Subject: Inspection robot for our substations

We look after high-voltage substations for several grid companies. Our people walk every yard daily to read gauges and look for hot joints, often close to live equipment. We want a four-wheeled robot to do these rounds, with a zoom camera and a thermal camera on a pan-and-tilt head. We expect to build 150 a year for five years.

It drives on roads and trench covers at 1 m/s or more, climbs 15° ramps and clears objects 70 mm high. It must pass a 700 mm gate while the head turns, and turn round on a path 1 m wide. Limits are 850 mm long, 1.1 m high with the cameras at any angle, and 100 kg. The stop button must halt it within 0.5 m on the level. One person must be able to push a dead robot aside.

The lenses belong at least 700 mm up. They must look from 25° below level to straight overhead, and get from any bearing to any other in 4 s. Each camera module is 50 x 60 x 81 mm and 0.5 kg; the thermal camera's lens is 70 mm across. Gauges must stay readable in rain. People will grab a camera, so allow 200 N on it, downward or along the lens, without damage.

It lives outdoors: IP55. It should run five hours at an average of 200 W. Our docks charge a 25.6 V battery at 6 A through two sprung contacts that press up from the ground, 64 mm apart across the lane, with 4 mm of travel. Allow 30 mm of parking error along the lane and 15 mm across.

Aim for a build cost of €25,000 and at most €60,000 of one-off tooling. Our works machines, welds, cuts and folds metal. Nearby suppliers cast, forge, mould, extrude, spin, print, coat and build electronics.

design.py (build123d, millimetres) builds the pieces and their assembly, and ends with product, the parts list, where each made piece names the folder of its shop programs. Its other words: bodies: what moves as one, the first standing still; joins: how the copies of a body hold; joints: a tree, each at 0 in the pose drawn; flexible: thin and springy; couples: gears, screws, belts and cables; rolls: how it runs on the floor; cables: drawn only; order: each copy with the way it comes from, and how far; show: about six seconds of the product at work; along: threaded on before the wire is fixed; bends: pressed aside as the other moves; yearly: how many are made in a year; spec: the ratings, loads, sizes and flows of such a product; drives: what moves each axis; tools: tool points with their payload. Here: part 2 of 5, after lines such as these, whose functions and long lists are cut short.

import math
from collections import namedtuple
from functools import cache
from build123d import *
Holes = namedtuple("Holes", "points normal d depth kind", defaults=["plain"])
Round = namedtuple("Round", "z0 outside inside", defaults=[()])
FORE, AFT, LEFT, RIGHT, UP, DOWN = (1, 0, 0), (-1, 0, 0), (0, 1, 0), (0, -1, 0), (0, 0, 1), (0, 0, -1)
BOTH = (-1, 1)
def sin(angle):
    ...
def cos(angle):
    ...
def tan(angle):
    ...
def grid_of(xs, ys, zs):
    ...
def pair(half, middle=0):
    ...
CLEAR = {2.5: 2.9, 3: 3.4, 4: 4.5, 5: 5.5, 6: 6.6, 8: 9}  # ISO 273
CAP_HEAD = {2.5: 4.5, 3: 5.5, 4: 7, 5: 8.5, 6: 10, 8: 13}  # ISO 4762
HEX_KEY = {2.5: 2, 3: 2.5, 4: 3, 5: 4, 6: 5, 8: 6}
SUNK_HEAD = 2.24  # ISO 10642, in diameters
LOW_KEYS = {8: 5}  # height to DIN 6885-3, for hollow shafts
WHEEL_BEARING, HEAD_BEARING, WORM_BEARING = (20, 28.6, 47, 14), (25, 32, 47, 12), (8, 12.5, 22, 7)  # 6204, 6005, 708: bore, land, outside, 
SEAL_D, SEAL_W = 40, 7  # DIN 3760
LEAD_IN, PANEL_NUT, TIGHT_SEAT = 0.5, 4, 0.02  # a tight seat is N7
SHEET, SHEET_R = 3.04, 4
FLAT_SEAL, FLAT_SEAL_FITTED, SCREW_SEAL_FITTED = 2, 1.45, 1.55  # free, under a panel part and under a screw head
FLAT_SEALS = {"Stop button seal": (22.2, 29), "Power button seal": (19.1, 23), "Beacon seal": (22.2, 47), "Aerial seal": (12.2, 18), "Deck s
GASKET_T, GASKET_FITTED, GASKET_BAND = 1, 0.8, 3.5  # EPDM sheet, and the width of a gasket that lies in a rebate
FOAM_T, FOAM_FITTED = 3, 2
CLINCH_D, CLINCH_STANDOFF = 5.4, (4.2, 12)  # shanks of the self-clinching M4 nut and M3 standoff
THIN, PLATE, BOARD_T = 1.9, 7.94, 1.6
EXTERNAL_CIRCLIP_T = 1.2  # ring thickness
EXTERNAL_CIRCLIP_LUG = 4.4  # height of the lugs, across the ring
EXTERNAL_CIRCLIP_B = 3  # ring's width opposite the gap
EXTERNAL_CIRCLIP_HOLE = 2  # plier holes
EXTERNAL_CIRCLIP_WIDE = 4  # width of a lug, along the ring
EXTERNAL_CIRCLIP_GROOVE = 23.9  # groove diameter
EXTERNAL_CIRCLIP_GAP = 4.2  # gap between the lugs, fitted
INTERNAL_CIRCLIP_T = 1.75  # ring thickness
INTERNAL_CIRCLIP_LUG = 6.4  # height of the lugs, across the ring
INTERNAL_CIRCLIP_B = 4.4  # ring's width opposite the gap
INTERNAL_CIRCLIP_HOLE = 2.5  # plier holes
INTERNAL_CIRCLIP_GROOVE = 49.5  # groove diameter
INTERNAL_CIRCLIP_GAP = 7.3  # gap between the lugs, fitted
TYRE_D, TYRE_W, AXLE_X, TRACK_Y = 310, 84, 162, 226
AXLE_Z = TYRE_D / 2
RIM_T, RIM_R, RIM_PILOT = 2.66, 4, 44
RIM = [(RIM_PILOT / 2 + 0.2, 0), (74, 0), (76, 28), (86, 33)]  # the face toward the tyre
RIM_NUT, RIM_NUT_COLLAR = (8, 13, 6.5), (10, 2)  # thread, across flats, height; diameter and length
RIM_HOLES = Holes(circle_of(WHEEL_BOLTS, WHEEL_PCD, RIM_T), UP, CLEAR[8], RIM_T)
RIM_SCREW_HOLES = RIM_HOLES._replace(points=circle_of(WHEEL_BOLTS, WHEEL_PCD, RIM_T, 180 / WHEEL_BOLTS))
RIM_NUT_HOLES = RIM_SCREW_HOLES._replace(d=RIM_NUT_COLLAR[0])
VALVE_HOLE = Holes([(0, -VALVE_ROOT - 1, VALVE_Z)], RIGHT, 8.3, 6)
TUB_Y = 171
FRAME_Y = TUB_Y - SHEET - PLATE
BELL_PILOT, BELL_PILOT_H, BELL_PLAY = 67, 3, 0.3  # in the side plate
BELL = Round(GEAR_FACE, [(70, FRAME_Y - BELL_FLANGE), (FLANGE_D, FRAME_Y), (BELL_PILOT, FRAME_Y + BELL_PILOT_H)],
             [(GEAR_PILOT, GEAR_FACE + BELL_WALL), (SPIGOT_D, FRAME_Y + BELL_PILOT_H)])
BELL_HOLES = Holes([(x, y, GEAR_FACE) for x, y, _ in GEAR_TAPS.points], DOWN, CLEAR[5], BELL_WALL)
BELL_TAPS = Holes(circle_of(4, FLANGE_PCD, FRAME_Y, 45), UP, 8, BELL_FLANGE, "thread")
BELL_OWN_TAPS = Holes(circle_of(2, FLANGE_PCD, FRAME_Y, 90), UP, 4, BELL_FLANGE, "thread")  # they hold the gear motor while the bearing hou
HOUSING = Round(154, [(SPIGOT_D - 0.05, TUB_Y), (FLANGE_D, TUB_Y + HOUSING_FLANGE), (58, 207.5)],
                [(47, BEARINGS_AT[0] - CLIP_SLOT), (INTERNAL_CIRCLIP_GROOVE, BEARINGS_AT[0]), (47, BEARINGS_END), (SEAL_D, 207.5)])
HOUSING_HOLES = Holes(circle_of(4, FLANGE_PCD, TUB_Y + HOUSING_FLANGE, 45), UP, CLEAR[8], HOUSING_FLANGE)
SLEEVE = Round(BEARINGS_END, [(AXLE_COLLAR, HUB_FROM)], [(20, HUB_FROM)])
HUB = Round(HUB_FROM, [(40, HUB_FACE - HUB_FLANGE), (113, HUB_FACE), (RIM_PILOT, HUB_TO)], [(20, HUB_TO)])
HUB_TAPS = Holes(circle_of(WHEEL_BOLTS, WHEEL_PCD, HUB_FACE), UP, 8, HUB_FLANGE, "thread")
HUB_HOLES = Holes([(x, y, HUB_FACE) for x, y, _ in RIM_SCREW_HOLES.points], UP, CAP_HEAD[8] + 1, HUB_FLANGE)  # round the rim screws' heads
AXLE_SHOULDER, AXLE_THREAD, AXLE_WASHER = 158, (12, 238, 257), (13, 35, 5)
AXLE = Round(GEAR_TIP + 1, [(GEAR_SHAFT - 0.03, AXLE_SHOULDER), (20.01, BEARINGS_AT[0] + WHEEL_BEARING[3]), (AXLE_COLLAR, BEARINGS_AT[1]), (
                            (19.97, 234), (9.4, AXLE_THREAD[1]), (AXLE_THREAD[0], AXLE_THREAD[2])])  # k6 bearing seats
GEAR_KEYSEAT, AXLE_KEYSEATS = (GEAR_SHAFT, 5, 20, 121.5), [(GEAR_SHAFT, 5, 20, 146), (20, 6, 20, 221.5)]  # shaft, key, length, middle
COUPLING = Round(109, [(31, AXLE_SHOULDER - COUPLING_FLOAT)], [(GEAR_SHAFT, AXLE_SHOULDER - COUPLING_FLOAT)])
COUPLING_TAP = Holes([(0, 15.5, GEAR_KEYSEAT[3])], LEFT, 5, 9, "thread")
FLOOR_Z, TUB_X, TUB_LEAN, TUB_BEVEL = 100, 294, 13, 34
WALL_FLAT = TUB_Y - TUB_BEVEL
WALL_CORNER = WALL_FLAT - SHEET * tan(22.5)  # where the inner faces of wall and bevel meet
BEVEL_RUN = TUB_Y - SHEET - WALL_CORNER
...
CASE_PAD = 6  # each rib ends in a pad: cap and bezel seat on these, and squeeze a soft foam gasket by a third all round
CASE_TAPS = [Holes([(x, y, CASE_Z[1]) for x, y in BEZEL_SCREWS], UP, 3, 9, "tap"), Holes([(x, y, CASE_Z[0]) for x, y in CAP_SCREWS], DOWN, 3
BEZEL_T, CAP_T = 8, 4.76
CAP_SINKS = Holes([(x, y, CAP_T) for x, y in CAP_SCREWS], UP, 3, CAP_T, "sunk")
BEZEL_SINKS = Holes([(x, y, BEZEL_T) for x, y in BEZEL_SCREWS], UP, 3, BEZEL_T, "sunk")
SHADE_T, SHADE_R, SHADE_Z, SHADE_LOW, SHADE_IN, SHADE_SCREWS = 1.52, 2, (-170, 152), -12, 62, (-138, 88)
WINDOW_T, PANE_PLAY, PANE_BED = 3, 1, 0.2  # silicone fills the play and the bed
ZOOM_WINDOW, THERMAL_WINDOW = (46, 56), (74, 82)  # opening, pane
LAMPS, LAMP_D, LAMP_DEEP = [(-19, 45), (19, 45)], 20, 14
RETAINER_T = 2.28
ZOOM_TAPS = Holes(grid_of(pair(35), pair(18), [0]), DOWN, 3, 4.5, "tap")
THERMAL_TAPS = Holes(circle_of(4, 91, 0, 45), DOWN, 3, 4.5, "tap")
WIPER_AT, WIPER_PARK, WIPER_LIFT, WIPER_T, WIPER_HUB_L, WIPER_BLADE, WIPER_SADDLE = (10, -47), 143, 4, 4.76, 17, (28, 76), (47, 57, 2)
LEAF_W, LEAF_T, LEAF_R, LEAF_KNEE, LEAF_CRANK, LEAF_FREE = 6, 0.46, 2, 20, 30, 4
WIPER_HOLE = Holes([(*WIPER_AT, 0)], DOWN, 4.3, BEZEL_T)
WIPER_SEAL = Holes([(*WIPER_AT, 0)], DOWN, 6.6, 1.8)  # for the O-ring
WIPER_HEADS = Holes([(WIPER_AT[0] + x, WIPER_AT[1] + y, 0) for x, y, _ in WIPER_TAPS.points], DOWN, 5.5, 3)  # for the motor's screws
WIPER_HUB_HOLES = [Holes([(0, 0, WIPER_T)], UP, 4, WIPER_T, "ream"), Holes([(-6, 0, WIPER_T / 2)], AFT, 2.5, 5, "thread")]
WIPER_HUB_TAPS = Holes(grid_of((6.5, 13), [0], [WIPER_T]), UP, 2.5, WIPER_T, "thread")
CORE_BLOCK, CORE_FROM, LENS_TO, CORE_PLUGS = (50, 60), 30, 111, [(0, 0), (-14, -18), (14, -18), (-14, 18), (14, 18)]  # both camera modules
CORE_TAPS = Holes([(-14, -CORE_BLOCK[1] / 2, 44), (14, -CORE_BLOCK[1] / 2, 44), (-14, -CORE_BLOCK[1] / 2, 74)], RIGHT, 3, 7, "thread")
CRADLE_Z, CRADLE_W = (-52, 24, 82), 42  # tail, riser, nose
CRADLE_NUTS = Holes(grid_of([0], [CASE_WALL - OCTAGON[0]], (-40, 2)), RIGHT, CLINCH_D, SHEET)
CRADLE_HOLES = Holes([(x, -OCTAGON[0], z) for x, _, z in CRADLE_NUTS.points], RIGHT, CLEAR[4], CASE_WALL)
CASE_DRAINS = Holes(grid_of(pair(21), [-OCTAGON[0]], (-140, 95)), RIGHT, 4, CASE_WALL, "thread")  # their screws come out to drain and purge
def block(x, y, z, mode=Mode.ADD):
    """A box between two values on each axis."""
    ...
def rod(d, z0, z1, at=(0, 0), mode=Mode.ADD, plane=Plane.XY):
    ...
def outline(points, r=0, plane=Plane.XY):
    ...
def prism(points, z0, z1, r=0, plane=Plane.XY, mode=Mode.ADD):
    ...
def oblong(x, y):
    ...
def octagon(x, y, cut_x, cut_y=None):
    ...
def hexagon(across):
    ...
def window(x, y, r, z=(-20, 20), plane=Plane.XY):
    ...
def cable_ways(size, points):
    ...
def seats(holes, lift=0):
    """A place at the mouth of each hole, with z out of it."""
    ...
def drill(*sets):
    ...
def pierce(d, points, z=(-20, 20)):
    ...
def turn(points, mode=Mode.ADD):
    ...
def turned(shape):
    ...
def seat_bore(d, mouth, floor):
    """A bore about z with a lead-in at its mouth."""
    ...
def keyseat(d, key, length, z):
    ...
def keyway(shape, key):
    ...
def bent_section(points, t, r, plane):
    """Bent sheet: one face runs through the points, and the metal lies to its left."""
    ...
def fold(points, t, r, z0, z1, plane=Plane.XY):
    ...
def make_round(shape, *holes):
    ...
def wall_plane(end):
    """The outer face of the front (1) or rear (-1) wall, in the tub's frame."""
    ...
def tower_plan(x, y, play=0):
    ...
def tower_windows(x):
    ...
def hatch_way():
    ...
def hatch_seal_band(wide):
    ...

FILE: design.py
def make_hull():
    floor_end = TUB_X - SHEET / cos(TUB_LEAN) - WELD_GAP
    side_end = floor_end - BEVEL_RUN / cos(TUB_LEAN)
    bend = SHEET + SHEET_R
    with BuildPart() as hull:
        fold([(-TUB_Y, TUB_H), (-TUB_Y, 0), (TUB_Y, 0), (TUB_Y, TUB_H)], SHEET, SHEET_R, -side_end, side_end, Plane.YZ)
        for end in BOTH:
            half = [(side_end, TUB_Y - bend), (side_end + SHEET_R / cos(TUB_LEAN), TUB_Y - bend), (floor_end, WALL_CORNER)]
            prism([(end * x, y) for x, y in half] + [(end * x, -y) for x, y in half[::-1]], 0, SHEET)
            wing = [(side_end, bend), (side_end + bend * tan(TUB_LEAN), bend), (side_end + TUB_H * tan(TUB_LEAN), TUB_H), (side_end, TUB_H)]
            for y in (-TUB_Y, TUB_Y - SHEET):
                prism([(end * x, z) for x, z in wing], y, y + SHEET, plane=Plane.XZ)
            drill(Holes([(end * AXLE_X, TUB_Y, AXLE_Z - FLOOR_Z)], LEFT, BELL_PILOT + BELL_PLAY, 2 * TUB_Y))  # well clear of the spigot, which centres in the bell
        pierce(CLEAR[4], [(CHARGE_X + x, y) for x, y, _ in CHARGE_TAPS.points])
        tower_windows(CHARGE_X)
        hatch_way()
        pierce(GLAND_D + 0.3, DRAINS)
        drill(HATCH_NUTS, *HULL_HOLES, *BELL_SINKS)
    return hull.part


def end_wall():
    """An end wall with its two bevels, whose upper and lower edges lie level once the wall leans."""
    setback = (SHEET + SHEET_R) * tan(22.5)
    run = BEVEL_RUN / cos(45) - SHEET_R * tan(22.5)
    drop = run * sin(45) * tan(TUB_LEAN)
    stub = (setback + 1) * cos(45)
    top = WALL_H - stub * tan(TUB_LEAN)
    fold([(WALL_FLAT + stub, -stub), (WALL_FLAT, 0), (-WALL_FLAT, 0), (-WALL_FLAT - stub, -stub)], SHEET, SHEET_R, -WALL_H, 0, Plane.XZ)
    for s in BOTH:
        bevel = Plane((s * (WALL_FLAT + stub), 0, -stub), x_dir=(cos(45), 0, -s * sin(45)), z_dir=(s * sin(45), 0, cos(45)))
        prism([(0, 0), (s * (run - 1), -drop), (s * (run - 1), top - drop), (0, top)], -SHEET, 0, plane=bevel)


def make_front_wall():
    with BuildPart() as wall:
        end_wall()
        pierce(CLEAR[6], NOSE_SCREWS)
        pierce(GLAND_D + 0.3, GLANDS_AT)
    return wall.part


def make_rear_wall():
    with BuildPart() as wall:
        end_wall()
        pierce(CLEAR[4], [(SPEAKER_AT[0] + x, SPEAKER_AT[1] + y) for x, y, _ in SPEAKER_TAPS.points])
        pierce(CABLE_HOLE, [SPEAKER_AT])
        pierce(STOP_HOLE, [STOP_AT])
        pierce(BUTTON_HOLE, [BUTTON_AT])
    return wall.part


def make_side_plate():
    with BuildPart() as plate:
        prism(SIDE_PLATE + [(-x, y) for x, y in SIDE_PLATE[::-1]], 0, PLATE, 3)
        window(pair(BULKHEAD_X - 14), (32, FRAME_H - 26), 16)
        for x in pair(AXLE_X):
            window(pair(42, x), (132, FRAME_H - 36), 16)
            pierce(BELL_PILOT + BELL_PLAY, [(x, AXLE_Z - FLOOR_Z)])
        for x, z, _ in grid_of(pair(BULKHEAD_X + PLATE / 2), SIDE_TABS_Z, [0]):
            window(pair((PLATE + TAB_PLAY) / 2, x), pair((TAB_W + TAB_PLAY) / 2, z), 0)
        drill(SIDE_PLATE_TAPS, DRIVER_TAPS, *SIDE_PLATE_HOLES)
    return plate.part


def make_bulkhead():
    with BuildPart() as plate:
        prism(oblong(pair(FRAME_Y), (SHEET, FRAME_H)), 0, PLATE, 3)
        for z in SIDE_TABS_Z:
            block(pair(FRAME_Y + SIDE_TAB), pair(TAB_W / 2, z), (0, PLATE))
        for s in BOTH:
            block(pair(TAB_W / 2, s * FLOOR_TAB_Y), (SHEET - FLOOR_TAB, SHEET), (0, PLATE))
            window((s * 12, s * 138), (26, TRAY_Z - 14), 16)
            window(pair(LEDGE_TAB + TAB_PLAY, s * FRAME_Y), (LEDGE_Z - PLATE, LEDGE_Z + TAB_PLAY), 0)
        cable_ways(BULKHEAD_WAY, BULKHEAD_WAYS)
        drill(BULKHEAD_TAPS, SHUNT_TAPS)
    return plate.part


def make_tray_ledge():
    with BuildPart() as ledge:
        prism([(-LEDGE[0], 0), (-LEDGE[0], -LEDGE[1]), (0, -LEDGE[1]), (0, -LEDGE_TAB), (PLATE, -LEDGE_TAB), (PLATE, 0)], *pair(PLATE / 2))
        fillet(ledge.edges().filter_by(Axis.Z).group_by(Axis.X)[0], 3)
        drill(LEDGE_TAP)
    return ledge.part


def make_lifting_eye():
    """It reaches in from the side plate until a shackle can stand up through the service opening."""
    with BuildPart() as eye:
        prism(oblong((0, LIFT_EYE[0]), pair(LIFT_EYE[1] / 2)), *pair(PLATE / 2))
        fillet(eye.edges().filter_by(Axis.Z).group_by(Axis.X)[-1], 12)
        pierce(LIFT_EYE_HOLE[1], [(LIFT_EYE_HOLE[0], 0)])
    return eye.part


def make_power_tray():
    bend = SHEET + SHEET_R
    with BuildPart() as tray:
        fold([(-TRAY_X, TRAY_LIP), (-TRAY_X, -SHEET), (TRAY_X, -SHEET), (TRAY_X, TRAY_LIP)], SHEET, SHEET_R, *pair(TRAY_Y - bend), Plane.XZ)
        fold([(TRAY_Y, -TRAY_SKIRT), (TRAY_Y, 0), (-TRAY_Y, 0), (-TRAY_Y, -TRAY_SKIRT)], SHEET, SHEET_R, *pair(PAD[0] / 2 + 1), Plane.YZ)
        for x in pair(TRAY_X - bend - TRAY_EAR / 2):
            prism(oblong(pair(TRAY_EAR / 2, x), pair(FRAME_Y - TRAY_PLAY)), -SHEET, 0, 3)
        drill(TRAY_HOLES, TRAY_UNIT_TAPS, TRAY_STANDOFFS)
        pierce(28, [*BATTERY_POLES, BATTERY_PLUG])
    return tray.part


def make_loudspeaker_gasket():
    with BuildPart() as gasket:
        prism(oblong(pair(SPEAKER[0] / 2), pair(SPEAKER[1] / 2)), 0, GASKET_T, SPEAKER_R)
        window(pair(36), pair(32), 8)
        pierce(CLEAR[4], SPEAKER_TAPS.points)
    return gasket.part


def make_battery_pad():
    with BuildPart() as pad:
        prism(oblong(pair(PAD[0] / 2), pair(PAD[1] / 2)), 0, PAD[2], 3)
    return pad.part


def make_board(size, holes):
    with BuildPart() as board:
        prism(oblong(pair(size[0] / 2), pair(size[1] / 2)), 0, BOARD_T)
        pierce(3.2, holes)
    return board.part


def make_power_board():
    return make_board(POWER_BOARD, POWER_BOARD_HOLES)


def make_head_board():
    return make_board(HEAD_BOARD, HEAD_BOARD_HOLES)


def charge_block_plan():
    return outline(oblong(pair(CHARGE_BLOCK[0] / 2), pair(CHARGE_BLOCK[1] / 2)), 6)


def make_charge_block():
    with BuildPart() as insulator:
        extrude(charge_block_plan(), amount=-CHARGE_BLOCK[2])
        for y in pair(CONTACT_Y):
            extrude(tower_plan(0, y), amount=TOWER[2])
        drill(CHARGE_TAPS, CHARGE_HOLES)
    return insulator.part


def make_charge_gasket():
    with BuildPart() as gasket:
        extrude(charge_block_plan(), amount=GASKET_T)
        tower_windows(0)
        pierce(CLEAR[4], CHARGE_TAPS.points)
    return gasket.part


def make_charge_contact():
    half = [(CONTACT[0] / 2, 0), (CONTACT[0] / 2 + CONTACT_RAMP * cos(CONTACT_RAMP_ANGLE), CONTACT_RAMP * sin(CONTACT_RAMP_ANGLE))]
    with BuildPart() as contact:
        fold([(-x, z) for x, z in half[::-1]] + half, CONTACT[2], SHEET_R, *pair(CONTACT[1] / 2), Plane.XZ)
        drill(CONTACT_HOLES)
    return contact.part


def make_contact_gasket():
    with BuildPart() as gasket:
        prism(oblong(pair(CONTACT_SCREWS + 10), pair(10)), 0, GASKET_T, 5)
        pierce(CLEAR[3], CONTACT_HOLES.points)
    return gasket.part


def sonar_planes():
    cheek_x = NOSE_X - (SONAR_CHEEK_Y - NOSE_FLAT) * tan(NOSE_CHEEK)
    return [Plane((cheek_x if s else NOSE_X, s * SONAR_CHEEK_Y, SONAR_Z), x_dir=DOWN, z_dir=(cos(s * NOSE_CHEEK), sin(s * NOSE_CHEEK), 0)) for s in (-1, 0, 1)]


def on_wall(plane):
    """A plane of the tub, in the front wall's frame."""
    return Plane(wall_plane(1).location.inverse() * plane.location)


@cache
def nose_body(inset):
    """Front and cheeks, each with a brow above it and a chin below it, and a tab in the middle of the chin."""
    wide, narrow, low = NOSE_TAB
    facets = [((NOSE_X, s * NOSE_FLAT, z), s * NOSE_CHEEK, rise) for s in (-1, 0, 1) for z, rise in ((NOSE_CHIN, -CHIN_ANGLE), (0, 0), (NOSE_BROW, BROW_ANGLE))]
    facets += [((NOSE_X, 0, NOSE_TOP), 0, 90 - TUB_LEAN - NOSE_DRAFT), ((NOSE_X, 0, 0), 0, -90)]
    facets += [((TUB_X, s * NOSE_Y, NOSE_BROW + up), s * swing, rise) for s in BOTH for up, swing, rise in ((0, 90 - NOSE_DRAFT, 0), (8, 84, BROW_ANGLE / 2))]
    with BuildPart() as body:
        block(pair(2 * NOSE_Y), pair(2 * NOSE_TOP), (-60, NOSE_X))
        for point, swing, rise in facets:
            normal = (cos(rise) * cos(swing), cos(rise) * sin(swing), sin(rise))
            split(bisect_by=on_wall(Plane(point, z_dir=normal).offset(-inset)), keep=Keep.BOTTOM)
        fillet(body.edges(), NOSE_R - inset)
        flank = [(narrow - inset, low + inset), (wide - inset, NOSE_CHIN + NOSE_R)]
        prism(flank + [(-y, z) for y, z in reversed(flank)], NOSE_X - 36, NOSE_X - inset, plane=on_wall(Plane.YZ))
    return body.part


def behind_nose():
    """The tub's wall and bevels, which the nose's rim follows."""
    with BuildPart() as tub:
        prism([(-WALL_FLAT, 0), (WALL_FLAT, 0), (WALL_FLAT + 140, -139), (-WALL_FLAT - 140, -139)], *pair(TUB_H), plane=Plane.XZ)
    return tub.part


def sonar_holes():
    return [Holes([tuple(plane.origin)], tuple(plane.z_dir), SONAR_D + 0.5, NOSE_T + 1) for plane in map(on_wall, sonar_planes())]


def nose_moulding():
    panel_w, panel_h, panel_z = NOSE_PANEL
    taper, standing = 60 * tan(0.7), (Align.CENTER, Align.CENTER, Align.MIN)
    with BuildPart() as bosses:
        with Locations(*NOSE_SCREWS):
            Cone(NOSE_BOSS / 2, NOSE_BOSS / 2 + taper, 60, align=standing)
            Cone(INSERT_SEATS.d / 2 - 0.1, INSERT_SEATS.d / 2 - 0.1 - taper, 60, align=standing, mode=Mode.SUBTRACT)
        add(nose_body(NOSE_T / 2), mode=Mode.INTERSECT)
    with BuildPart() as nose:
        add(nose_body(0))
        add(nose_body(NOSE_T), mode=Mode.SUBTRACT)
        add(behind_nose(), mode=Mode.SUBTRACT)
        add(bosses.part)
        with BuildSketch(on_wall(Plane.YZ.offset(NOSE_X - 1))):  # a raised frame, with a bead to each side
            with Locations((0, panel_z)):
                Rectangle(panel_w, panel_h)
                Rectangle(panel_w + 56, 3)
                Rectangle(panel_w - 6, panel_h - 6, mode=Mode.SUBTRACT)
        extrude(amount=2.2, dir=UP)
        with BuildSketch(Plane.XY.offset(NOSE_SLOT_Z[0])):
            with Locations(*[(s * x, NOSE_SLOT_Y) for x in NOSE_SLOTS for s in BOTH]):
                SlotOverall(*NOSE_SLOT)
        extrude(amount=NOSE_SLOT_Z[1] - NOSE_SLOT_Z[0], taper=NOSE_DRAFT, mode=Mode.SUBTRACT)
    return nose.part


def make_nose():
    with BuildPart() as nose:
        add(nose_moulding())
        drill(INSERT_SEATS, *sonar_holes())
    return nose.part


# ================================================================ wheel drives
def make_reducer_bell():
    return make_round(BELL, BELL_HOLES, BELL_TAPS, BELL_OWN_TAPS)


def make_bearing_housing():
    return make_round(HOUSING, HOUSING_HOLES)


def make_seal_sleeve():
    return make_round(SLEEVE)


def make_axle():
    with BuildPart() as axle:
        turned(AXLE)
        for seat in AXLE_KEYSEATS:
            keyseat(*seat)
    return axle.part


def make_coupling():
    with BuildPart() as coupling:
        turned(COUPLING)
        keyway(COUPLING, 5)
        drill(COUPLING_TAP)
    return coupling.part


def make_wheel_hub():
    with BuildPart() as hub:
        turned(HUB)
        keyway(HUB, 6)
        drill(HUB_TAPS, HUB_HOLES)
    return hub.part


def rim_half(*holes):
    with BuildPart() as rim:
        revolve(bent_section(RIM, RIM_T, RIM_R, Plane.XZ), Axis.Z)
        drill(RIM_HOLES, *holes)
    return rim.part


def make_inner_rim():
    return rim_half(RIM_SCREW_HOLES)


def make_outer_rim():
    return rim_half(RIM_NUT_HOLES, VALVE_HOLE)


# ================================================================ deck
def deck_plan(inset):
    """The deck's lower edge, moved inward."""
    cut_x, cut_y = DECK_CORNER
    angle = math.degrees(math.atan2(cut_y, cut_x))
    return octagon(DECK_X - inset, DECK_Y - inset, cut_x - inset * (1 - tan(angle / 2)), cut_y - inset * (1 - tan(45 - angle / 2)))


@cache
def deck_body(grown):
    """The solid under the deck's skin, with the skirt run on downward; grown moves the skin outward."""
    top, knee = DECK_SLOPE + DECK_R * tan(22.5), DECK_R + 1
    knee_z = knee - top - DECK_R
    with BuildPart() as body:
        loft([outline(deck_plan(inset), plane=Plane.XY.offset(z)).face() for inset, z in ((knee - DECK_H * tan(DECK_DRAFT), knee_z - DECK_H), (knee, knee_z), (top, -DECK_R))], ruled=True)
        offset(amount=DECK_R + grown, kind=Kind.ARC)
    return body.part


def middle_deck_body(grown, past=0):
    """The deck's section, which steps up into a rib at each end; the ribs lap over the end covers."""
    ramp = grown * tan(22.5)
    rows = [(MID_DECK[0] - past, RIB_H), (MID_DECK[0] + RIB_W + ramp, RIB_H), (MID_DECK[0] + RIB_W + RIB_H + ramp, 0),
            (MID_DECK[1] - RIB_W - RIB_H - ramp, 0), (MID_DECK[1] - RIB_W - ramp, RIB_H), (MID_DECK[1] + past, RIB_H)]
    with BuildPart() as body:
        for x, rise in rows:
            out = rise + grown
            top = DECK_Y - DECK_SLOPE + out * tan(22.5)
            low = DECK_Y - 1 + out + (2 * DECK_H - DECK_SLOPE) * tan(DECK_DRAFT)
            knee = (low - (2 * DECK_H + out + top) * tan(DECK_DRAFT)) / (1 - tan(DECK_DRAFT))
            half = [(low, -2 * DECK_H), (knee, out + top - knee), (top, out)]
            with BuildSketch(Plane.YZ.offset(x)) as section:
                Polygon(*half, *[(-y, z) for y, z in half[::-1]], align=None)
                fillet(section.vertices().sort_by(Axis.Y)[2:], DECK_R + out)
        loft(ruled=True)
    return body.part


def deck_screws(cover):
    """The holes in the slopes of one cover."""
    run = DECK_SCREW_DOWN * cos(45)
    sets = [Holes(grid_of(DECK_SIDE_SCREWS[cover], [s * (DECK_Y - DECK_SLOPE + run)], [-run]), (0, s * sin(45), cos(45)), CLEAR[4] + 0.5, DECK_T) for s in BOTH]
    if end := {"front": 1, "rear": -1}.get(cover):
        sets.append(Holes(grid_of([end * (DECK_X - DECK_SLOPE + run)], DECK_END_SCREWS, [-run]), (end * sin(45), 0, cos(45)), CLEAR[4] + 0.5, DECK_T))
    return sets


def deck_tab_nuts():
    """The holes for the nuts under the covers' screws, in the deck plate's frame."""
    return [Holes([tuple(Vector(p) - Vector(holes.normal) * DECK_T + Vector(0, 0, DECK_Z - PLATE_Z)) for p in holes.points], holes.normal, CLINCH_D, DECK_PLATE_T)
            for cover in DECK_SIDE_SCREWS for holes in deck_screws(cover)]


def deck_shell(outer, inner, span, cover):
    add(outer)
    block(span, pair(2 * DECK_Y), pair(DECK_H), Mode.INTERSECT)
    add(inner, mode=Mode.SUBTRACT)
    for holes in deck_screws(cover):
        with Locations(*seats(holes)):
            Cylinder(holes.d / 2, 4 * DECK_T, mode=Mode.SUBTRACT)


def make_front_deck():
    with BuildPart() as deck:
        deck_shell(deck_body(0), deck_body(-DECK_T), (MID_DECK[1] - DECK_LAP, 2 * DECK_X), "front")
        drill(BEACON_HOLE)
    return deck.part


def make_rear_deck():
    with BuildPart() as deck:
        deck_shell(deck_body(0), deck_body(-DECK_T), (-2 * DECK_X, MID_DECK[0] + DECK_LAP), "rear")
        drill(AERIAL_HOLES)
    return deck.part


def make_middle_deck():
    with BuildPart() as deck:
        deck_shell(middle_deck_body(0), middle_deck_body(-DECK_T, 1), MID_DECK, "middle")
        window(*DECK_OPENING)
    return deck.part


def deck_bar_places():
    """The rear and the front bar on the deck plate; a bar's x starts at its foot's face and points under the cover."""
    return [Pos(x - end * (DECK_LAP + BAR_PLAY), 0) * Rot(0, 0, 90 - end * 90) for end, x in zip(BOTH, MID_DECK)]


def make_deck_bar():
    wide, long, high = DECK_BAR
    lip, under = wide - BAR_FOOT, BAR_MOUTH
    with BuildPart() as bar:
        prism([(-BAR_FOOT, 0), (0, 0), (0, under), (lip - LEAD_IN, under), (lip, under + LEAD_IN), (lip, high), (-BAR_FOOT, high)], *pair(long / 2), plane=Plane.XZ)
        drill(BAR_TAPS)
    return bar.part


def make_deck_plate():
    wide, long = DECK_TAB
    with BuildPart() as plate:
        prism(deck_plan(DECK_KNEE + 0.7), -DECK_PLATE_T, 0)  # its corners cover the tub's bevels
        block(pair(DECK_X - DECK_PLATE_INSET), pair(DECK_Y - DECK_PLATE_INSET), pair(DECK_H), Mode.INTERSECT)
        for holes in deck_tab_nuts():
            out = Vector(holes.normal[0], holes.normal[1]).normalized()
            for x, y, _ in holes.points:
                root = (x, out.Y * (DECK_Y - DECK_KNEE), 0) if abs(out.Y) > 0.5 else (out.X * (DECK_X - DECK_KNEE), y, 0)
                fold([(long * cos(45), -long * sin(45)), (0, 0), (-10, 0)], DECK_PLATE_T, DECK_PLATE_R, *pair(wide / 2), Plane(root, x_dir=out, z_dir=out.cross(Vector(UP))))
        for x in SERVICE_OPENINGS:
            window(x, pair(124), 20)
        for size, points in DECK_WAYS.values():
            cable_ways(size, points)
        with BuildSketch():
            with Locations(*[(x - AERIAL_SLOT[0] / 2, y) for x, y, _ in AERIAL_HOLES.points]):
                SlotCenterToCenter(*AERIAL_SLOT)
        extrude(amount=-DECK_PLATE_T, mode=Mode.SUBTRACT)
        pierce(CLEAR[6], [(PED_X + x, y) for x, y, _ in POSTS])
        pierce(CLEAR[3], [tuple((bar * seat).position) for bar in deck_bar_places() for seat in seats(BAR_TAPS)])
        drill(DECK_PLATE_SINKS, IMU_TAPS, RACK_NUTS, *deck_tab_nuts())
    return plate.part


# ================================================================ pedestal: a panel's x runs across, y up and z outward from its outer face
def end_panel():
    prism(oblong(pair(PED_Y), (0, PED_H)), -SHEET, 0, 2)
    pierce(CLEAR[4], grid_of(pair(POST_Y), PANEL_SCREW_Z, [0]))


def scanner_plan(out):
    """The scanner's back, grown outward."""
    return oblong(pair(LIDAR_W / 2 - 2.5 + out), (LIDAR_Z - out, LIDAR_BROW + out))


def side_panel_plan(half, inset=0):
    return oblong(pair(half - inset), (DECK_Z - PLATE_Z + 0.8 + inset, POST_H - 0.8 - inset))


def make_front_panel():
    with BuildPart() as panel:
        end_panel()
        prism(scanner_plan(FOAM_FITTED), -SHEET, 0, 3 + FOAM_FITTED, mode=Mode.SUBTRACT)
        pierce(CLEAR[4], [(y, z) for _, y, z in BRACKET_NUTS.points])
        pierce(GLAND_D + 0.3, [(y, LIDAR_HOLE_Z) for _, y, _ in LIDAR_PLUGS])
        drill(PLUG_COVER_NUTS)
    return panel.part


def make_rear_panel():
    with BuildPart() as panel:
        end_panel()
        pierce(CABLE_HOLE, [(0, MIC_HOLE_Z)])
        drill(MIC_NUTS)
    return panel.part


def make_side_panel():
    with BuildPart() as panel:
        prism(side_panel_plan(PED_HALF - SHEET - 0.6), -SHEET, 0, 2)
        pierce(CLEAR[4], grid_of(pair(POST_X), KNOB_Z, [0]))
    return panel.part


def make_post():
    with BuildPart() as post:
        block(pair(POST / 2), pair(POST / 2), (0, POST_H))
        drill(*POST_HOLES)
    return post.part


def make_rail():
    with BuildPart() as rail:
        Box(2 * RAIL_HALF, RAIL, RAIL)
    return rail.part


def make_microphone_gasket():
    low, neck, brow, top = MIC_Z
    half = [(MIC_HALF, low), (MIC_HALF, neck), (12, neck), (12, brow), (MIC_HALF, brow), (MIC_HALF, top)]
    with BuildPart() as gasket:
        prism(half + [(-x, y) for x, y in half[::-1]], 0, GASKET_T, 4)
        window(pair(34), (low + 6, neck - 6), 6)
        pierce(CLEAR[4], MIC_NUTS.points)
    return gasket.part


def make_top_plate():
    with BuildPart() as plate:
        prism(oblong(pair(PED_HALF - SHEET), pair(PED_Y)), 0, TOP_T, 2)
        pierce(CLEAR[5], POSTS)
        pierce(SLIP_FLANGE[0] + 5.5, [(0, 0)])
        drill(TOP_TAPS)
    return plate.part

def make_equipment_panel():
    with BuildPart() as panel:
        fold([(0, RACK[1]), (0, 0), (RACK_FOOT, 0)], SHEET, SHEET_R, *pair(RACK[0] / 2, RACK_X), Plane.YZ)
        pierce(CLEAR[4], RACK_SCREWS)
        drill(RACK_TAPS)
    return panel.part


def make_scanner_bracket():
    half = [(-SHEET, -BRACKET_EDGE), (-SHEET, -BRACKET_Y), (LIDAR_BACK, -BRACKET_Y)]
    with BuildPart() as bracket:
        fold(half + [(x, -y) for x, y in half[::-1]], SHEET, SHEET_R, *BRACKET_Z)
        drill(Holes(LIDAR_TAPS.points, FORE, CLEAR[6], SHEET), BRACKET_NUTS)
    return bracket.part


def make_plug_cover():
    deep, wide, low = PLUG_COVER
    with BuildPart() as cover:
        block((0, deep), pair(wide / 2), (low, LIDAR_Z - 0.5))
        fillet(cover.edges().filter_by(Axis.X).group_by(Axis.Z)[0], 8)
        fillet(cover.faces().sort_by(Axis.X)[-1].edges().sort_by(Axis.Z)[:-1], 4)
        prism(oblong(pair(wide / 2 - NOSE_T), (low + NOSE_T, LIDAR_Z + 10)), 0, deep - NOSE_T, 5, Plane.YZ, Mode.SUBTRACT)
        half, drop, band, sunk = CHEVRON
        for z in CHEVRONS:
            edge = [(-half, z - drop), (0, z), (half, z - drop)]
            prism(edge + [(y, v - band) for y, v in edge[::-1]], deep - sunk, deep, plane=Plane.YZ, mode=Mode.SUBTRACT)
        for point in PLUG_COVER_NUTS.points:
            rod(14, 0, deep, point, plane=Plane.YZ)
            rod(CLEAR[4], 0, deep, point, Mode.SUBTRACT, Plane.YZ)
            rod(9, PLUG_COVER_SEAT, deep, point, Mode.SUBTRACT, Plane.YZ)
    return cover.part


# ================================================================ head
def cut_square(side, cut):
    return outline(octagon(side / 2, side / 2, cut), CORNER_R)


def land(plan, play=0):
    """What seats metal on metal inside a gasket, and so sets its squeeze."""
    with BuildSketch() as seat:
        add(plan)
        offset(amount=-GASKET_BAND - 2)
        offset(amount=2 + play)
    return seat.sketch


def rebate_gasket(plan, seat):
    with BuildPart() as gasket:
        extrude(plan, amount=GASKET_T)
        extrude(land(seat, 0.5), amount=GASKET_T, mode=Mode.SUBTRACT)
    return gasket.part


def make_foot_gasket():
    foot = cut_square(FOOT, FOOT_CUT)
    return rebate_gasket(foot, foot)


def make_cover_gasket():
    return rebate_gasket(cover_plan(HOOD_CHAMFER), cover_plan())


def make_pan_base():
    with BuildPart() as base:
        extrude(land(cut_square(FOOT, FOOT_CUT)), amount=FOOT_T)
        extrude(Plane.XY.offset(GASKET_FITTED) * cut_square(FOOT, FOOT_CUT), amount=FOOT_T - GASKET_FITTED)
        extrude(cut_square(NECK, NECK_CUT), amount=NECK_H)
        rod(BASE_ROOM, BASE_FLOOR, NECK_H, mode=Mode.SUBTRACT)
        seat_bore(SPINDLE_PILOT, BASE_FLOOR, 0)
        drill(BASE_HOLES, SPINDLE_TAPS, SLIP_RING_TAPS, BASE_DRAIN, RATING_TAPS)
    return base.part


def make_rating_plate():
    wide, high, t = RATING_PLATE
    with BuildPart() as plate:
        prism(oblong(pair(wide / 2), pair(high / 2)), 0, t, 2)
        drill(RATING_HOLES)
    return plate.part


def make_name_plate():
    wide, high, t = NAME_PLATE
    with BuildPart() as plate:
        prism(oblong(pair(wide / 2), pair(high / 2)), 0, t, 2)
        pierce(CLEAR[3], [(y, z - AXIS_DRIVER_Z) for _, y, z in AXIS_DRIVER_HOLES.points])
    return plate.part


def make_pan_collar():
    with BuildPart() as collar:
        extrude(Plane.XY.offset(COLLAR_Z) * cut_square(COLLAR, COLLAR_CUT), amount=BODY_Z - COLLAR_Z)
        rod(COLLAR_RECESS[0], COLLAR_Z, COLLAR_Z + COLLAR_RECESS[1], mode=Mode.SUBTRACT)
        rod(BOSS_D, BOSS_Z, BODY_Z)
        rod(PILOT_D - PILOT_PLAY, BODY_Z, BODY_Z + PILOT_H)
        chamfer(collar.edges().group_by(Axis.Z)[-1], LEAD_IN)
        seat_bore(HEAD_BEARING[2], BODY_Z + PILOT_H, PAN_BEARINGS[0])
        rod(SEAL_D, BOSS_Z, BODY_Z, mode=Mode.SUBTRACT)
        wide, long, deep = COLLAR_NOTCH
        with BuildSketch(Plane((COLLAR / 2 + long, 0, BODY_Z))):
            SlotOverall(4 * long, wide)
        extrude(amount=-deep, mode=Mode.SUBTRACT)
        drill(COLLAR_TAPS)
    return collar.part


def on_floor(holes):
    """Holes of the worm drive as they lie in the head's floor, where the worm is on the left."""
    return holes._replace(points=[(-y, x, FLOOR_TOP) for x, y, _ in holes.points])


def make_head_floor():
    with BuildPart() as floor:
        prism(FLOOR_PLAN, BODY_Z, FLOOR_TOP, 1)
        seat_bore(PILOT_D, BODY_Z, BODY_Z + PILOT_H)
        rod(FLOOR_HOLE, BODY_Z, FLOOR_TOP, mode=Mode.SUBTRACT)
        drill(FLOOR_SINKS, on_floor(BLOCK_TAPS), on_floor(READER_TAPS), on_floor(THRUST_SEATS), *FLOOR_TAPS)
    return floor.part


def hood_section():
    with BuildSketch() as section:
        for r, mode in ((BODY_R, Mode.ADD), (HOOD_IN, Mode.SUBTRACT)):
            with BuildLine():
                Polyline((-r, TILT_Z), (-r, BODY_Z), (r, BODY_Z), (r, TILT_Z))
                CenterArc((0, TILT_Z), r, 0, 180)
            make_face(mode=mode)
        chamfer([section.vertices().sort_by_distance((x, BODY_Z))[0] for x in pair(BODY_R)], HOOD_CHAMFER)
        with Locations(*[(x, z) for x in pair(PORT_X) for z in PORT_Z]):
            RectangleRounded(PORT_D, PORT_D, 2.5)
    return section.sketch


def make_head_shell():
    with BuildPart() as hood:
        extrude(Plane.XZ * hood_section(), amount=BODY_Y, both=True)
        drill(*HOOD_TAPS, *HOOD_SINKS, AXIS_DRIVER_HOLES, PURGE_TAPS)
    return hood.part


def cover_plan(corners=0):
    with BuildSketch() as plan:
        Circle(BODY_R)
        Rectangle(TILT_Z - BODY_Z, 2 * BODY_R, align=(Align.MIN, Align.CENTER))
        if corners:
            chamfer(plan.vertices().group_by(Axis.X)[-1], corners)
    return plan.sketch


def cover_lip():
    """It enters the hood between the screw ports, and stands on the floor, which brings both tilt bearings to one height."""
    with BuildSketch() as lip:
        Circle(HOOD_IN - 2 * LIP_PLAY)
        Rectangle(TILT_Z - FLOOR_TOP, 2 * HOOD_IN, align=(Align.MIN, Align.CENTER))
        Rectangle(2 * TILT_Z, 2 * (PORT_X - PORT_D / 2 - LIP_PLAY), mode=Mode.INTERSECT)
        fillet(lip.vertices(), 3)
    return lip.sketch


def make_cover(pocket, *taps):
    with BuildPart() as cover:
        extrude(Plane.XY.offset(-COVER_T) * cover_plan(), amount=COVER_T - COVER_LIP - GASKET_FITTED)
        chamfer(cover.edges().group_by(Axis.Z)[0], COVER_BEVEL)
        extrude(cover_plan(HOOD_CHAMFER), amount=-COVER_T, mode=Mode.INTERSECT)
        extrude(Plane.XY.offset(-COVER_LIP) * land(cover_plan()), amount=-GASKET_FITTED)
        extrude(cover_lip(), amount=-COVER_LIP)
        for x, y, z in COVER_HOLES.points:  # open notches for the screw heads
            with BuildSketch(Plane.XY.offset(z - COVER_SEAT)):
                with Locations((x, y + math.copysign(COVER_NOTCH, y))):
                    SlotCenterToCenter(2 * COVER_NOTCH, COVER_NOTCH, rotation=90)
            extrude(amount=-COVER_T, mode=Mode.SUBTRACT)
        seat_bore(HEAD_BEARING[2] - TIGHT_SEAT, 0, -COVER_BORE)
        rod(SEAL_D, -COVER_T, 0, mode=Mode.SUBTRACT)
        window(pocket[:2], pair(pocket[2]), POCKET_R, (-COVER_POCKET_DEPTH, 0))
        drill(COVER_HOLES, *taps)
    return cover.part


def make_right_cover():
    return make_cover(RIGHT_POCKET, BLOCK_TAPS, READER_TAPS, THRUST_SEATS, VENT_TAP)


def make_left_cover():
    return make_cover(LEFT_POCKET, HEAD_BOARD_TAPS, STOP_PIN_SEATS)


def make_pan_spindle():
    with BuildPart() as spindle:
        turned(SPINDLE)
        keyseat(*SPINDLE_KEYSEAT)
        drill(SPINDLE_HOLES)
    return spindle.part


def make_bearing_spacer():
    return make_round(BEARING_SPACER)


def make_outer_spacer():
    return make_round(OUTER_SPACER)


def make_wheel_spacer():
    return make_round(WHEEL_SPACER)


def make_wire_tube():
    with BuildPart() as tube:
        rod(WIRE_TUBE[0], *WIRE_TUBE_Z)
        rod(WIRE_TUBE[0] - 2 * WIRE_TUBE[1], *WIRE_TUBE_Z, mode=Mode.SUBTRACT)
        with BuildSketch(Plane((0, 0, WIRE_TUBE_Z[1]), x_dir=UP, z_dir=FORE)):
            SlotOverall(2 * TUBE_NOTCH[1], TUBE_NOTCH[0])
        extrude(amount=WIRE_TUBE[0], mode=Mode.SUBTRACT)
    return tube.part


def make_tube_arm():
    with BuildPart() as arm:
        prism([(-52, -19), (-38, -19), (13, -13), (13, 13), (-38, 19), (-52, 19)], 0, THIN, 3)
        pierce(WIRE_TUBE[0] + TUBE_PLAY, [(0, 0)])
        block((-WIRE_TUBE[0], WIRE_TUBE[1] - WIRE_TUBE[0] / 2), pair((TUBE_NOTCH[0] - TUBE_PLAY) / 2), (0, THIN))
        pierce(CLEAR[3], READER_SCREWS)
    return arm.part


def make_tilt_shaft():
    long, wide, middle = TILT_SLOT
    with BuildPart() as shaft:
        turned(TILT_SHAFT)
        for seat in TILT_KEYSEATS:
            keyseat(*seat)
        with BuildSketch(Plane((0, 0, middle), x_dir=UP, z_dir=FORE)):
            SlotOverall(long, wide)
        extrude(amount=20, mode=Mode.SUBTRACT)
        drill(STOP_PEG_SEAT)
    return shaft.part


def worm_gap(r):
    """Half the width of the worm's groove at this radius."""
    return WORM_LEAD / 4 + BACKLASH / 2 + (r - WORM_D / 2) * tan(20)


def make_worm():
    root, top = WORM_D / 2 - 1.25 * MODULE, WORM_D / 2 + MODULE + 0.2
    turns = math.ceil(WORM_HALF / WORM_LEAD + 0.5)
    section = outline([(root, -worm_gap(root)), (top, -worm_gap(top)), (top, worm_gap(top)), (root, worm_gap(root))], plane=Plane.XZ)
    with BuildPart() as groove:
        with BuildLine() as path:
            Helix(WORM_LEAD, WORM_LEAD, WORM_D / 2)
        sweep(section, path.line, is_frenet=True)
    with BuildPart() as worm:
        turned(WORM)
        for k in range(-turns, turns):
            add(groove.part.moved(Pos(0, 0, (k + 0.25) * WORM_LEAD) * Rot(0, 0, 90)), mode=Mode.SUBTRACT, clean=False)
        block((WORM_FLAT[0], WORM_D), pair(WORM_D), WORM_FLAT[1:], Mode.SUBTRACT)  # for the pulley's set screw
    return worm.part


def wheel_gap(h):
    """The gap on +x, at h above the wheel's middle: what the worm's section there sweeps as it rolls on the wheel like a rack."""
    def flank(side, u):
        r, climb = math.hypot(u, h), WORM_LEAD / (2 * math.pi)
        y = climb * math.atan2(h, u) + side * (WORM_LEAD / 4 - (r - WORM_D / 2) * tan(20))
        touch = (u - WORM_D / 2) / (climb * h / r**2 + side * tan(20) * u / r)
        return Vector(WORM_X - u, touch, WORM_Z + h).rotate(Axis.Z, math.degrees((y - touch) / (WHEEL_D / 2)))

    deep, shallow = math.sqrt((WORM_D / 2 + 1.5 * MODULE) ** 2 - h**2), WORM_D / 2 - 1.5 * MODULE  # from the worm's axis
    left, right = ([flank(side, u) for u in (deep, (deep + shallow) / 2, shallow)] for side in BOTH)
    return Wire([Edge.make_three_point_arc(*left), Edge.make_line(left[-1], right[-1]), Edge.make_three_point_arc(*right[::-1]), Edge.make_line(right[0], left[0])])


def make_worm_wheel():
    """Throated: its teeth wrap the worm and bear along a line."""
    gap = Solid.make_loft([wheel_gap(k * (WHEEL_FACE + 0.4) / 4) for k in range(-2, 3)])
    with BuildPart() as wheel:
        turned(WORM_WHEEL)
        with Locations((0, 0, WORM_Z)):
            Torus(WORM_X, WORM_D / 2 - MODULE, mode=Mode.SUBTRACT)
        keyway(WORM_WHEEL, WHEEL_KEY[1])
        drill(WORM_WHEEL_TAP)
        with PolarLocations(0, TEETH):
            add(gap, mode=Mode.SUBTRACT, clean=False)
    return wheel.part


def block_plan(stock=0):
    """The worm block's section about the worm's axis: its foot points away from the wheel, and the motor sits above."""
    foot_x, foot_y = BLOCK_FOOT[0], BLOCK_FOOT[1] - WORM_Z
    low, top = pair(SERVO / 2 + 1, SERVO_UP)
    inner = -SERVO_IN - SERVO / 2 - 0.5
    return outline([(-BLOCK_HALF, -WORM_Z - stock), (foot_x, -WORM_Z - stock), (foot_x, foot_y), (BLOCK_HALF, foot_y), (BLOCK_HALF, top), (inner, top), (inner, low), (-BLOCK_HALF, low)], 1)


def make_worm_block():
    long, wide, deep = GUIDE_SLOT
    above = SERVO_UP + SERVO
    with BuildPart() as stand:
        extrude(Plane.XY.offset(BLOCK_ENDS[0]) * block_plan(), amount=BLOCK_ENDS[1] - BLOCK_ENDS[0])
        block(pair(SERVO), (BLOCK_HALF, above), (-BLOCK_Y, BLOCK_ENDS[1]), Mode.SUBTRACT)  # room for the motor
        window((BLOCK_WALL - WORM_Z, above), pair(BLOCK_Y), BLOCK_ROOM_R, (-SERVO, BLOCK_HALF - BLOCK_WALL), Plane.YZ)  # and for worm and wheel
        seat_bore(WORM_BEARING[2], BLOCK_ENDS[1], -WORM_SEAT)
        pierce(BLOCK_HOLE, [(0, 0)], BLOCK_ENDS)
        pierce(SERVO_PILOT + 1, [(-SERVO_IN, SERVO_UP)], BLOCK_ENDS)
        with BuildSketch(Plane.XZ.offset(WORM_Z)):
            with Locations(*[(x, 0) for x in GUIDE_SLOTS_X]):
                SlotOverall(long, wide)
        extrude(amount=-deep, mode=Mode.SUBTRACT)
        drill(BLOCK_HOLES, SERVO_HOLES, WORM_CAP_TAPS, MESH_TAP)
    return stand.part


def make_worm_cap():
    with BuildPart() as cap:
        prism(oblong(pair(BLOCK_HALF), pair(BLOCK_HALF)), 0, WORM_CAP_T, BLOCK_R)
        pierce(WORM_SHIM[0], [(0, 0)])
        drill(WORM_CAP_HOLES)
    return cap.part


# ================================================================ cameras
def make_camera_hub():
    with BuildPart() as hub:
        turned(CAMERA_HUB)
        keyway(CAMERA_HUB, 4)
        block(pair(CAMERA_PILOT), pair(CLAMP_SLIT / 2), (TILT_TIP - CLAMP_W, TILT_TIP), Mode.SUBTRACT)
        drill(CAMERA_HUB_SINKS)
    return hub.part


def case_plan():
    half, flat = OCTAGON
    return outline(octagon(half, half, half - flat), 3)


def case_section():
    half, flat = OCTAGON
    diagonal = half + flat - CASE_WALL / cos(45)
    x, y = half - CASE_SIDE, half - CASE_WALL
    with BuildSketch() as section:
        add(case_plan())
        add(outline(octagon(x, y, x + y - diagonal), 1), mode=Mode.SUBTRACT)
        with Locations(*BEZEL_SCREWS):
            Circle(CASE_RIB / 2)
    return section.sketch


def shade_seats(side):
    """Where the sunshade's standoffs stand on the left (1) or right (-1) housing."""
    return [Holes(grid_of([0], [OCTAGON[0]], SHADE_SCREWS), LEFT, 3, 7, "tap"), Holes(grid_of([side * OCTAGON[0]], [0], SHADE_SCREWS), (side, 0, 0), 3, CASE_SIDE, "thread")]


def hub_taps(side):
    return Holes([(-side * OCTAGON[0], y, z) for y, z, _ in CAMERA_HUB_SINKS.points], (-side, 0, 0), 4, CASE_SIDE, "thread")


def make_housing(side):
    with BuildPart() as housing:
        extrude(Plane.XY.offset(CASE_Z[0] + FOAM_FITTED) * case_section(), amount=CASE_Z[1] - CASE_Z[0] - 2 * FOAM_FITTED)
        for point in BEZEL_SCREWS:
            rod(CASE_PAD, *CASE_Z, point)
        drill(Holes([(-side * OCTAGON[0], 0, 0)], (-side, 0, 0), CAMERA_PILOT, CASE_SIDE), hub_taps(side), CRADLE_HOLES, CASE_DRAINS, *CASE_TAPS, *shade_seats(side))
    return housing.part


def make_left_housing():
    return make_housing(1)


def make_right_housing():
    return make_housing(-1)


def make_left_sunshade():
    half, flat = OCTAGON[0] + STANDOFF_H, OCTAGON[1] + STANDOFF_H * tan(22.5)
    with BuildPart() as shade:
        fold([(-SHADE_IN, half + flat - SHADE_IN), (-flat, half), (flat, half), (half, flat), (half, SHADE_LOW)], SHADE_T, SHADE_R, *SHADE_Z)
        fillet(shade.edges().filter_by(GeomType.LINE).filter_by(lambda edge: abs(edge.length - SHADE_T) < 0.01), 6)
        for holes in shade_seats(1):
            with Locations(*seats(holes, STANDOFF_H)):
                Cylinder(CLEAR[3] / 2 + 0.2, 4 * SHADE_T, mode=Mode.SUBTRACT)
    return shade.part


def make_right_sunshade():
    with BuildPart() as shade:
        mirror(make_left_sunshade(), about=Plane.YZ)
    return shade.part


def make_camera_gasket():
    half, flat = OCTAGON
    with BuildPart() as gasket:
        extrude(case_plan(), amount=FOAM_T)
        prism(octagon(half - CASE_SIDE, half - 4, half - flat - 3), 0, FOAM_T, mode=Mode.SUBTRACT)
        for point in BEZEL_SCREWS:
            rod(CASE_RIB + 2, 0, FOAM_T, point)
        pierce(CASE_PAD, BEZEL_SCREWS)
    return gasket.part


def make_rear_cap():
    with BuildPart() as cap:
        extrude(case_plan(), amount=CAP_T)
        drill(CAP_SINKS)
    return cap.part


def bezel(opening, pane, rebate_z):
    extrude(case_plan(), amount=BEZEL_T)
    pierce(opening, [(0, 0)])
    rod(pane + PANE_PLAY, rebate_z, rebate_z + WINDOW_T + PANE_BED, mode=Mode.SUBTRACT)
    drill(BEZEL_SINKS)


def make_zoom_bezel():
    with BuildPart() as front:
        bezel(*ZOOM_WINDOW, BEZEL_T - WINDOW_T - PANE_BED)  # the pane lies flush, for the wiper
        pierce(LAMP_D, LAMPS)
        drill(ZOOM_TAPS, WIPER_HOLE, WIPER_SEAL, WIPER_HEADS)
    return front.part


def make_thermal_bezel():
    with BuildPart() as front:
        bezel(*THERMAL_WINDOW, 0)
        drill(THERMAL_TAPS)
    return front.part


def make_wiper_plate():
    with BuildPart() as plate:
        prism([(-42, 32), (-42, -41), (-24, -59), (24, -59), (42, -41), (42, 32)], -RETAINER_T, 0, 3)
        pierce(ZOOM_WINDOW[0], [(0, 0)])
        pierce(CLEAR[3], ZOOM_TAPS.points)
        pierce(10.2, [WIPER_AT])
        pierce(CLEAR[2.5] - 0.2, WIPER_HEADS.points)
    return plate.part


def make_thermal_retainer():
    with BuildPart() as retainer:
        rod(101, -RETAINER_T, 0)
        pierce(THERMAL_WINDOW[0], [(0, 0)])
        pierce(CLEAR[3], THERMAL_TAPS.points)
    return retainer.part


def make_camera_cradle():
    tail, riser, nose = CRADLE_Z
    low, high = CASE_WALL - OCTAGON[0], -CORE_BLOCK[1] / 2 - SHEET
    with BuildPart() as cradle:
        fold([(tail, low), (riser, low), (riser, high), (nose, high)], SHEET, SHEET_R, *pair(CRADLE_W / 2), Plane.ZY)
        drill(CRADLE_NUTS, Holes(CORE_TAPS.points, LEFT, CLEAR[3], SHEET))
    return cradle.part


def make_wiper_hub():
    with BuildPart() as hub:
        prism(oblong((0, WIPER_HUB_L), pair(3.5)), 0, WIPER_T, 1)
        rod(12, 0, WIPER_T)
        drill(*WIPER_HUB_HOLES, WIPER_HUB_TAPS)
    return hub.part


def make_wiper_arm():
    """Its heel covers the hub's bore, and so stops the hub on the shaft's end."""
    _, tip, low = WIPER_SADDLE
    with BuildPart() as arm:
        fold([(-4, WIPER_T), (LEAF_KNEE, WIPER_T), (LEAF_KNEE + (WIPER_T - low) / tan(LEAF_CRANK), low), (tip, low)], LEAF_T, LEAF_R, *pair(LEAF_W / 2), Plane.XZ)
        pierce(CLEAR[2.5] - 0.2, WIPER_HUB_TAPS.points)
    return arm.part


# ================================================================ standard parts
@cache
def make_screw(standard, d, length):
    """ISO4762 cap, ISO7380 button, ISO10642 countersunk, ISO4017 hexagon or ISO4026 set screw."""
    with BuildPart() as screw:
        rod(d, -length, 0)
        top = {"ISO4762": d, "ISO7380": 0.55 * d}.get(standard, 0)
        if standard == "ISO4762":
            rod(CAP_HEAD[d], 0, top)
            chamfer(screw.edges().group_by(Axis.Z)[-1], d / 12)
        elif standard == "ISO7380":
            rod(1.9 * d, 0, top)
            fillet(screw.edges().group_by(Axis.Z)[-1], 0.47 * d)
        elif standard == "ISO10642":
            turn([(0, 0), (SUNK_HEAD * d / 2, 0), (0, -SUNK_HEAD * d / 2)])
        if standard == "ISO4017":
            prism(hexagon(13), 0, 5.3)
        else:
            prism(hexagon(HEX_KEY[d] if standard == "ISO4762" else d / 2 if standard == "ISO4026" else 0.62 * d), top - 0.4 * d, top, mode=Mode.SUBTRACT)
    return screw.part


def make_nut(d, across, high):
    with BuildPart() as nut:
        prism(hexagon(across), 0, high)
        pierce(d, [(0, 0)])
    return nut.part


def make_rim_nut():
    d, across, high = RIM_NUT
    with BuildPart() as nut:
        prism(hexagon(across), 0, high)
        rod(RIM_NUT_COLLAR[0], -RIM_NUT_COLLAR[1], 0)  # knurled
        pierce(d, [(0, 0)])
    return nut.part


def make_drain_nut():
    with BuildPart() as nut:
        prism(hexagon(17), 0, 6)
        block(pair(1.5), pair(17), (0, 2), Mode.SUBTRACT)  # lets the water in at floor level
        pierce(GLAND_D, [(0, 0)])
    return nut.part


def make_axle_nut():
    with BuildPart() as nut:
        prism(hexagon(18), 0, 10.8)
        turn([(0, 10.8), (8.45, 10.8), (7.2, 14.4), (0, 14.4)])
        pierce(AXLE_THREAD[0], [(0, 0)])
    return nut.part


def make_ring(bore, outside, high):
    with BuildPart() as ring:
        rod(outside, 0, high)
        if bore:
            rod(bore, 0, high, mode=Mode.SUBTRACT)
    return ring.part


def make_flat_seal(name):
    return make_ring(*FLAT_SEALS[name], FLAT_SEAL)


def make_inner_ring(bearing):
    return make_ring(bearing[0], bearing[1], bearing[3])


def make_outer_ring(bearing):
    return make_ring(bearing[1] + 0.2, bearing[2], bearing[3])


def make_slanted_ring(seat, play=0):
    _, land, _, wide = WORM_BEARING
    low, high = (land + play) / 2, (land + play) / 2 + RACE_STEP
    with BuildPart() as ring:
        turn([(seat / 2, 0), (high, 0), (high, (wide - RACE_STEP) / 2), (low, (wide + RACE_STEP) / 2), (low, wide), (seat / 2, wide)])
    return ring.part


def make_key(size, length):
    with BuildPart() as key:
        with BuildSketch():
            SlotOverall(length, size)
        extrude(amount=LOW_KEYS.get(size, size))
    return key.part


def make_lip_seal(d):
    r, out = d / 2, SEAL_D / 2
    with BuildPart() as seal:
        turn([(r + 1.5, 0), (out - 0.5, 0), (out, 0.7), (out, SEAL_W - 0.7), (out - 0.5, SEAL_W), (out - 2, SEAL_W), (out - 2, 2),
              (r + 2.4, 2), (r + 2.4, 6.6), (r + 1.6, 6.6), (r, 5), (r + 1.4, 2)])
    return seal.part


def make_external_circlip_ring():
    inner = EXTERNAL_CIRCLIP_GROOVE / 2  # it sits on the groove's floor
    across = EXTERNAL_CIRCLIP_GAP / 2 + EXTERNAL_CIRCLIP_WIDE / 2  # from the middle to a plier hole
    with BuildPart() as ring:
        with BuildSketch() as flat:
            with Locations((0, 0.2 * EXTERNAL_CIRCLIP_B)):
                Circle(inner + 0.8 * EXTERNAL_CIRCLIP_B)  # off centre: the ring thins towards its lugs
            with Locations((-across, -0.6 * inner), (across, -0.6 * inner)):
                Rectangle(EXTERNAL_CIRCLIP_WIDE, inner + EXTERNAL_CIRCLIP_LUG, align=(Align.CENTER, Align.MAX))
            Circle(inner + EXTERNAL_CIRCLIP_LUG, mode=Mode.INTERSECT)
            Circle(inner, mode=Mode.SUBTRACT)
            Rectangle(EXTERNAL_CIRCLIP_GAP, inner + 2 * EXTERNAL_CIRCLIP_LUG, align=(Align.CENTER, Align.MAX), mode=Mode.SUBTRACT)
            fillet(flat.vertices(), 0.15 * EXTERNAL_CIRCLIP_B)
            down = math.sqrt((inner + EXTERNAL_CIRCLIP_LUG - EXTERNAL_CIRCLIP_HOLE) ** 2 - across**2)
            with Locations((-across, -down), (across, -down)):
                Circle(EXTERNAL_CIRCLIP_HOLE / 2, mode=Mode.SUBTRACT)  # for the pliers
        extrude(amount=EXTERNAL_CIRCLIP_T)
    return ring.part

def make_internal_circlip_ring():
    outer = INTERNAL_CIRCLIP_GROOVE / 2  # it presses on the groove's floor
    reach, across = outer - INTERNAL_CIRCLIP_LUG + INTERNAL_CIRCLIP_HOLE, INTERNAL_CIRCLIP_GAP / 2 + INTERNAL_CIRCLIP_HOLE  # a plier hole from the middle of the ring, and of the gap
    turn = math.asin(across / reach)
    with BuildPart() as ring:
        with BuildSketch() as flat:
            Circle(outer + INTERNAL_CIRCLIP_B)
            with Locations((0, -0.2 * INTERNAL_CIRCLIP_B)):
                Circle(outer - 0.8 * INTERNAL_CIRCLIP_B, mode=Mode.SUBTRACT)  # off centre: the ring thins towards its lugs
            with Locations(Location((0, 0, 0), (0, 0, math.degrees(turn)))):
                with Locations((-INTERNAL_CIRCLIP_GAP / 4, -outer)):
                    Rectangle(2 * INTERNAL_CIRCLIP_HOLE + INTERNAL_CIRCLIP_GAP / 2, 2 * INTERNAL_CIRCLIP_LUG)
            mirror(about=Plane.YZ)
            Circle(outer, mode=Mode.INTERSECT)
            Rectangle(INTERNAL_CIRCLIP_GAP, 2 * outer, align=(Align.CENTER, Align.MAX), mode=Mode.SUBTRACT)
            fillet(flat.vertices(), 0.2 * INTERNAL_CIRCLIP_B)
            with Locations(*[(side * across, -reach * math.cos(turn)) for side in (-1, 1)]):
                Circle(INTERNAL_CIRCLIP_HOLE / 2, mode=Mode.SUBTRACT)  # for the pliers
        extrude(amount=INTERNAL_CIRCLIP_T)
    return ring.part


def make_clamp_collar():
    mouth = [(CLAMP_SCREW_X, CLAMP_D / 2, CLAMP_W / 2)]
    with BuildPart() as collar:
        turned(Round(0, [(CLAMP_D, CLAMP_W)], [(CAMERA_PILOT - CAMERA_PLAY, CLAMP_W)]))  # drawn shut
        block((0, CLAMP_D), pair(CLAMP_SLIT / 2), (0, CLAMP_W), Mode.SUBTRACT)
        drill(CLAMP_TAP, Holes(mouth, LEFT, CLEAR[6], CLAMP_D / 2), Holes(mouth, LEFT, CAP_HEAD[6] + 0.5, CLAMP_D / 2 - CLAMP_SEAT))
    return collar.part


def make_gland():
    with BuildPart() as gland:
        rod(16.8, 5.5, GLAND_H)
        fillet(gland.edges().group_by(Axis.Z)[-1], 3)
        rod(GLAND_D, -8, 5.5)
        prism(hexagon(15), 0, 3.5)
        rod(6.5, -8, GLAND_H, mode=Mode.SUBTRACT)
    return gland.part


@cache
def make_standoff(high):
    with BuildPart() as standoff:
        prism(hexagon(5.5), 0, high)
        rod(3, -STUD, 0)
        rod(3, high - STUD, high, mode=Mode.SUBTRACT)
    return standoff.part


def make_thumb_screw():
    with BuildPart() as screw:
        rod(14, 0, 8)
        fillet(screw.edges().group_by(Axis.Z)[-1], 2)
        with PolarLocations(7.3, 14):
            Cylinder(0.9, 20, mode=Mode.SUBTRACT)
        rod(4, -10, 0)
    return screw.part


def make_tub_seal():
    x = TUB_X + TUB_H * tan(TUB_LEAN)
    with BuildPart() as seal:
        for out, mode in ((TUB_SEAL_W, Mode.ADD), (0, Mode.SUBTRACT)):
            prism(octagon(x - 4 + out, TUB_Y - SHEET + out, TUB_BEVEL + 0.5 + out * (1 - tan(22.5))), FRAME_H - TUB_SEAL, FRAME_H, mode=mode)
    return seal.part


def make_hatch_gasket():
    with BuildPart() as seal:
        extrude(hatch_seal_band(HATCH_SEAL[0]), amount=HATCH_SEAL[1])
    return seal.part


def make_deck_seal(end):
    """Round the service opening under the front (1) or rear (-1) cover."""
    edge = MID_DECK[end > 0] - end * (DECK_LAP - DECK_SEAL_IN)
    with BuildPart() as seal:
        for inset, mode in ((0, Mode.ADD), (DECK_SEAL_W, Mode.SUBTRACT)):
            half = deck_plan(DECK_PLATE_INSET + inset)[:4]
            prism([(end * x, y) for x, y in half] + [(edge + end * inset, y) for y in (half[-1][1], half[0][1])], 0, FOAM_T, mode=mode)
    return seal.part


def make_panel_seal():
    with BuildPart() as seal:
        for inset, mode in ((0, Mode.ADD), (PANEL_SEAL_W, Mode.SUBTRACT)):
            prism(side_panel_plan(RAIL_HALF + PANEL_SEAL_W + 0.3, inset), -SHEET - FOAM_T, -SHEET, 2, mode=mode)
    return seal.part


def make_scanner_seal():
    with BuildPart() as seal:
        for out, mode in ((FOAM_T, Mode.ADD), (0, Mode.SUBTRACT)):
            prism(scanner_plan(out), -SHEET, 0, 3 + out, mode=mode)
    return seal.part
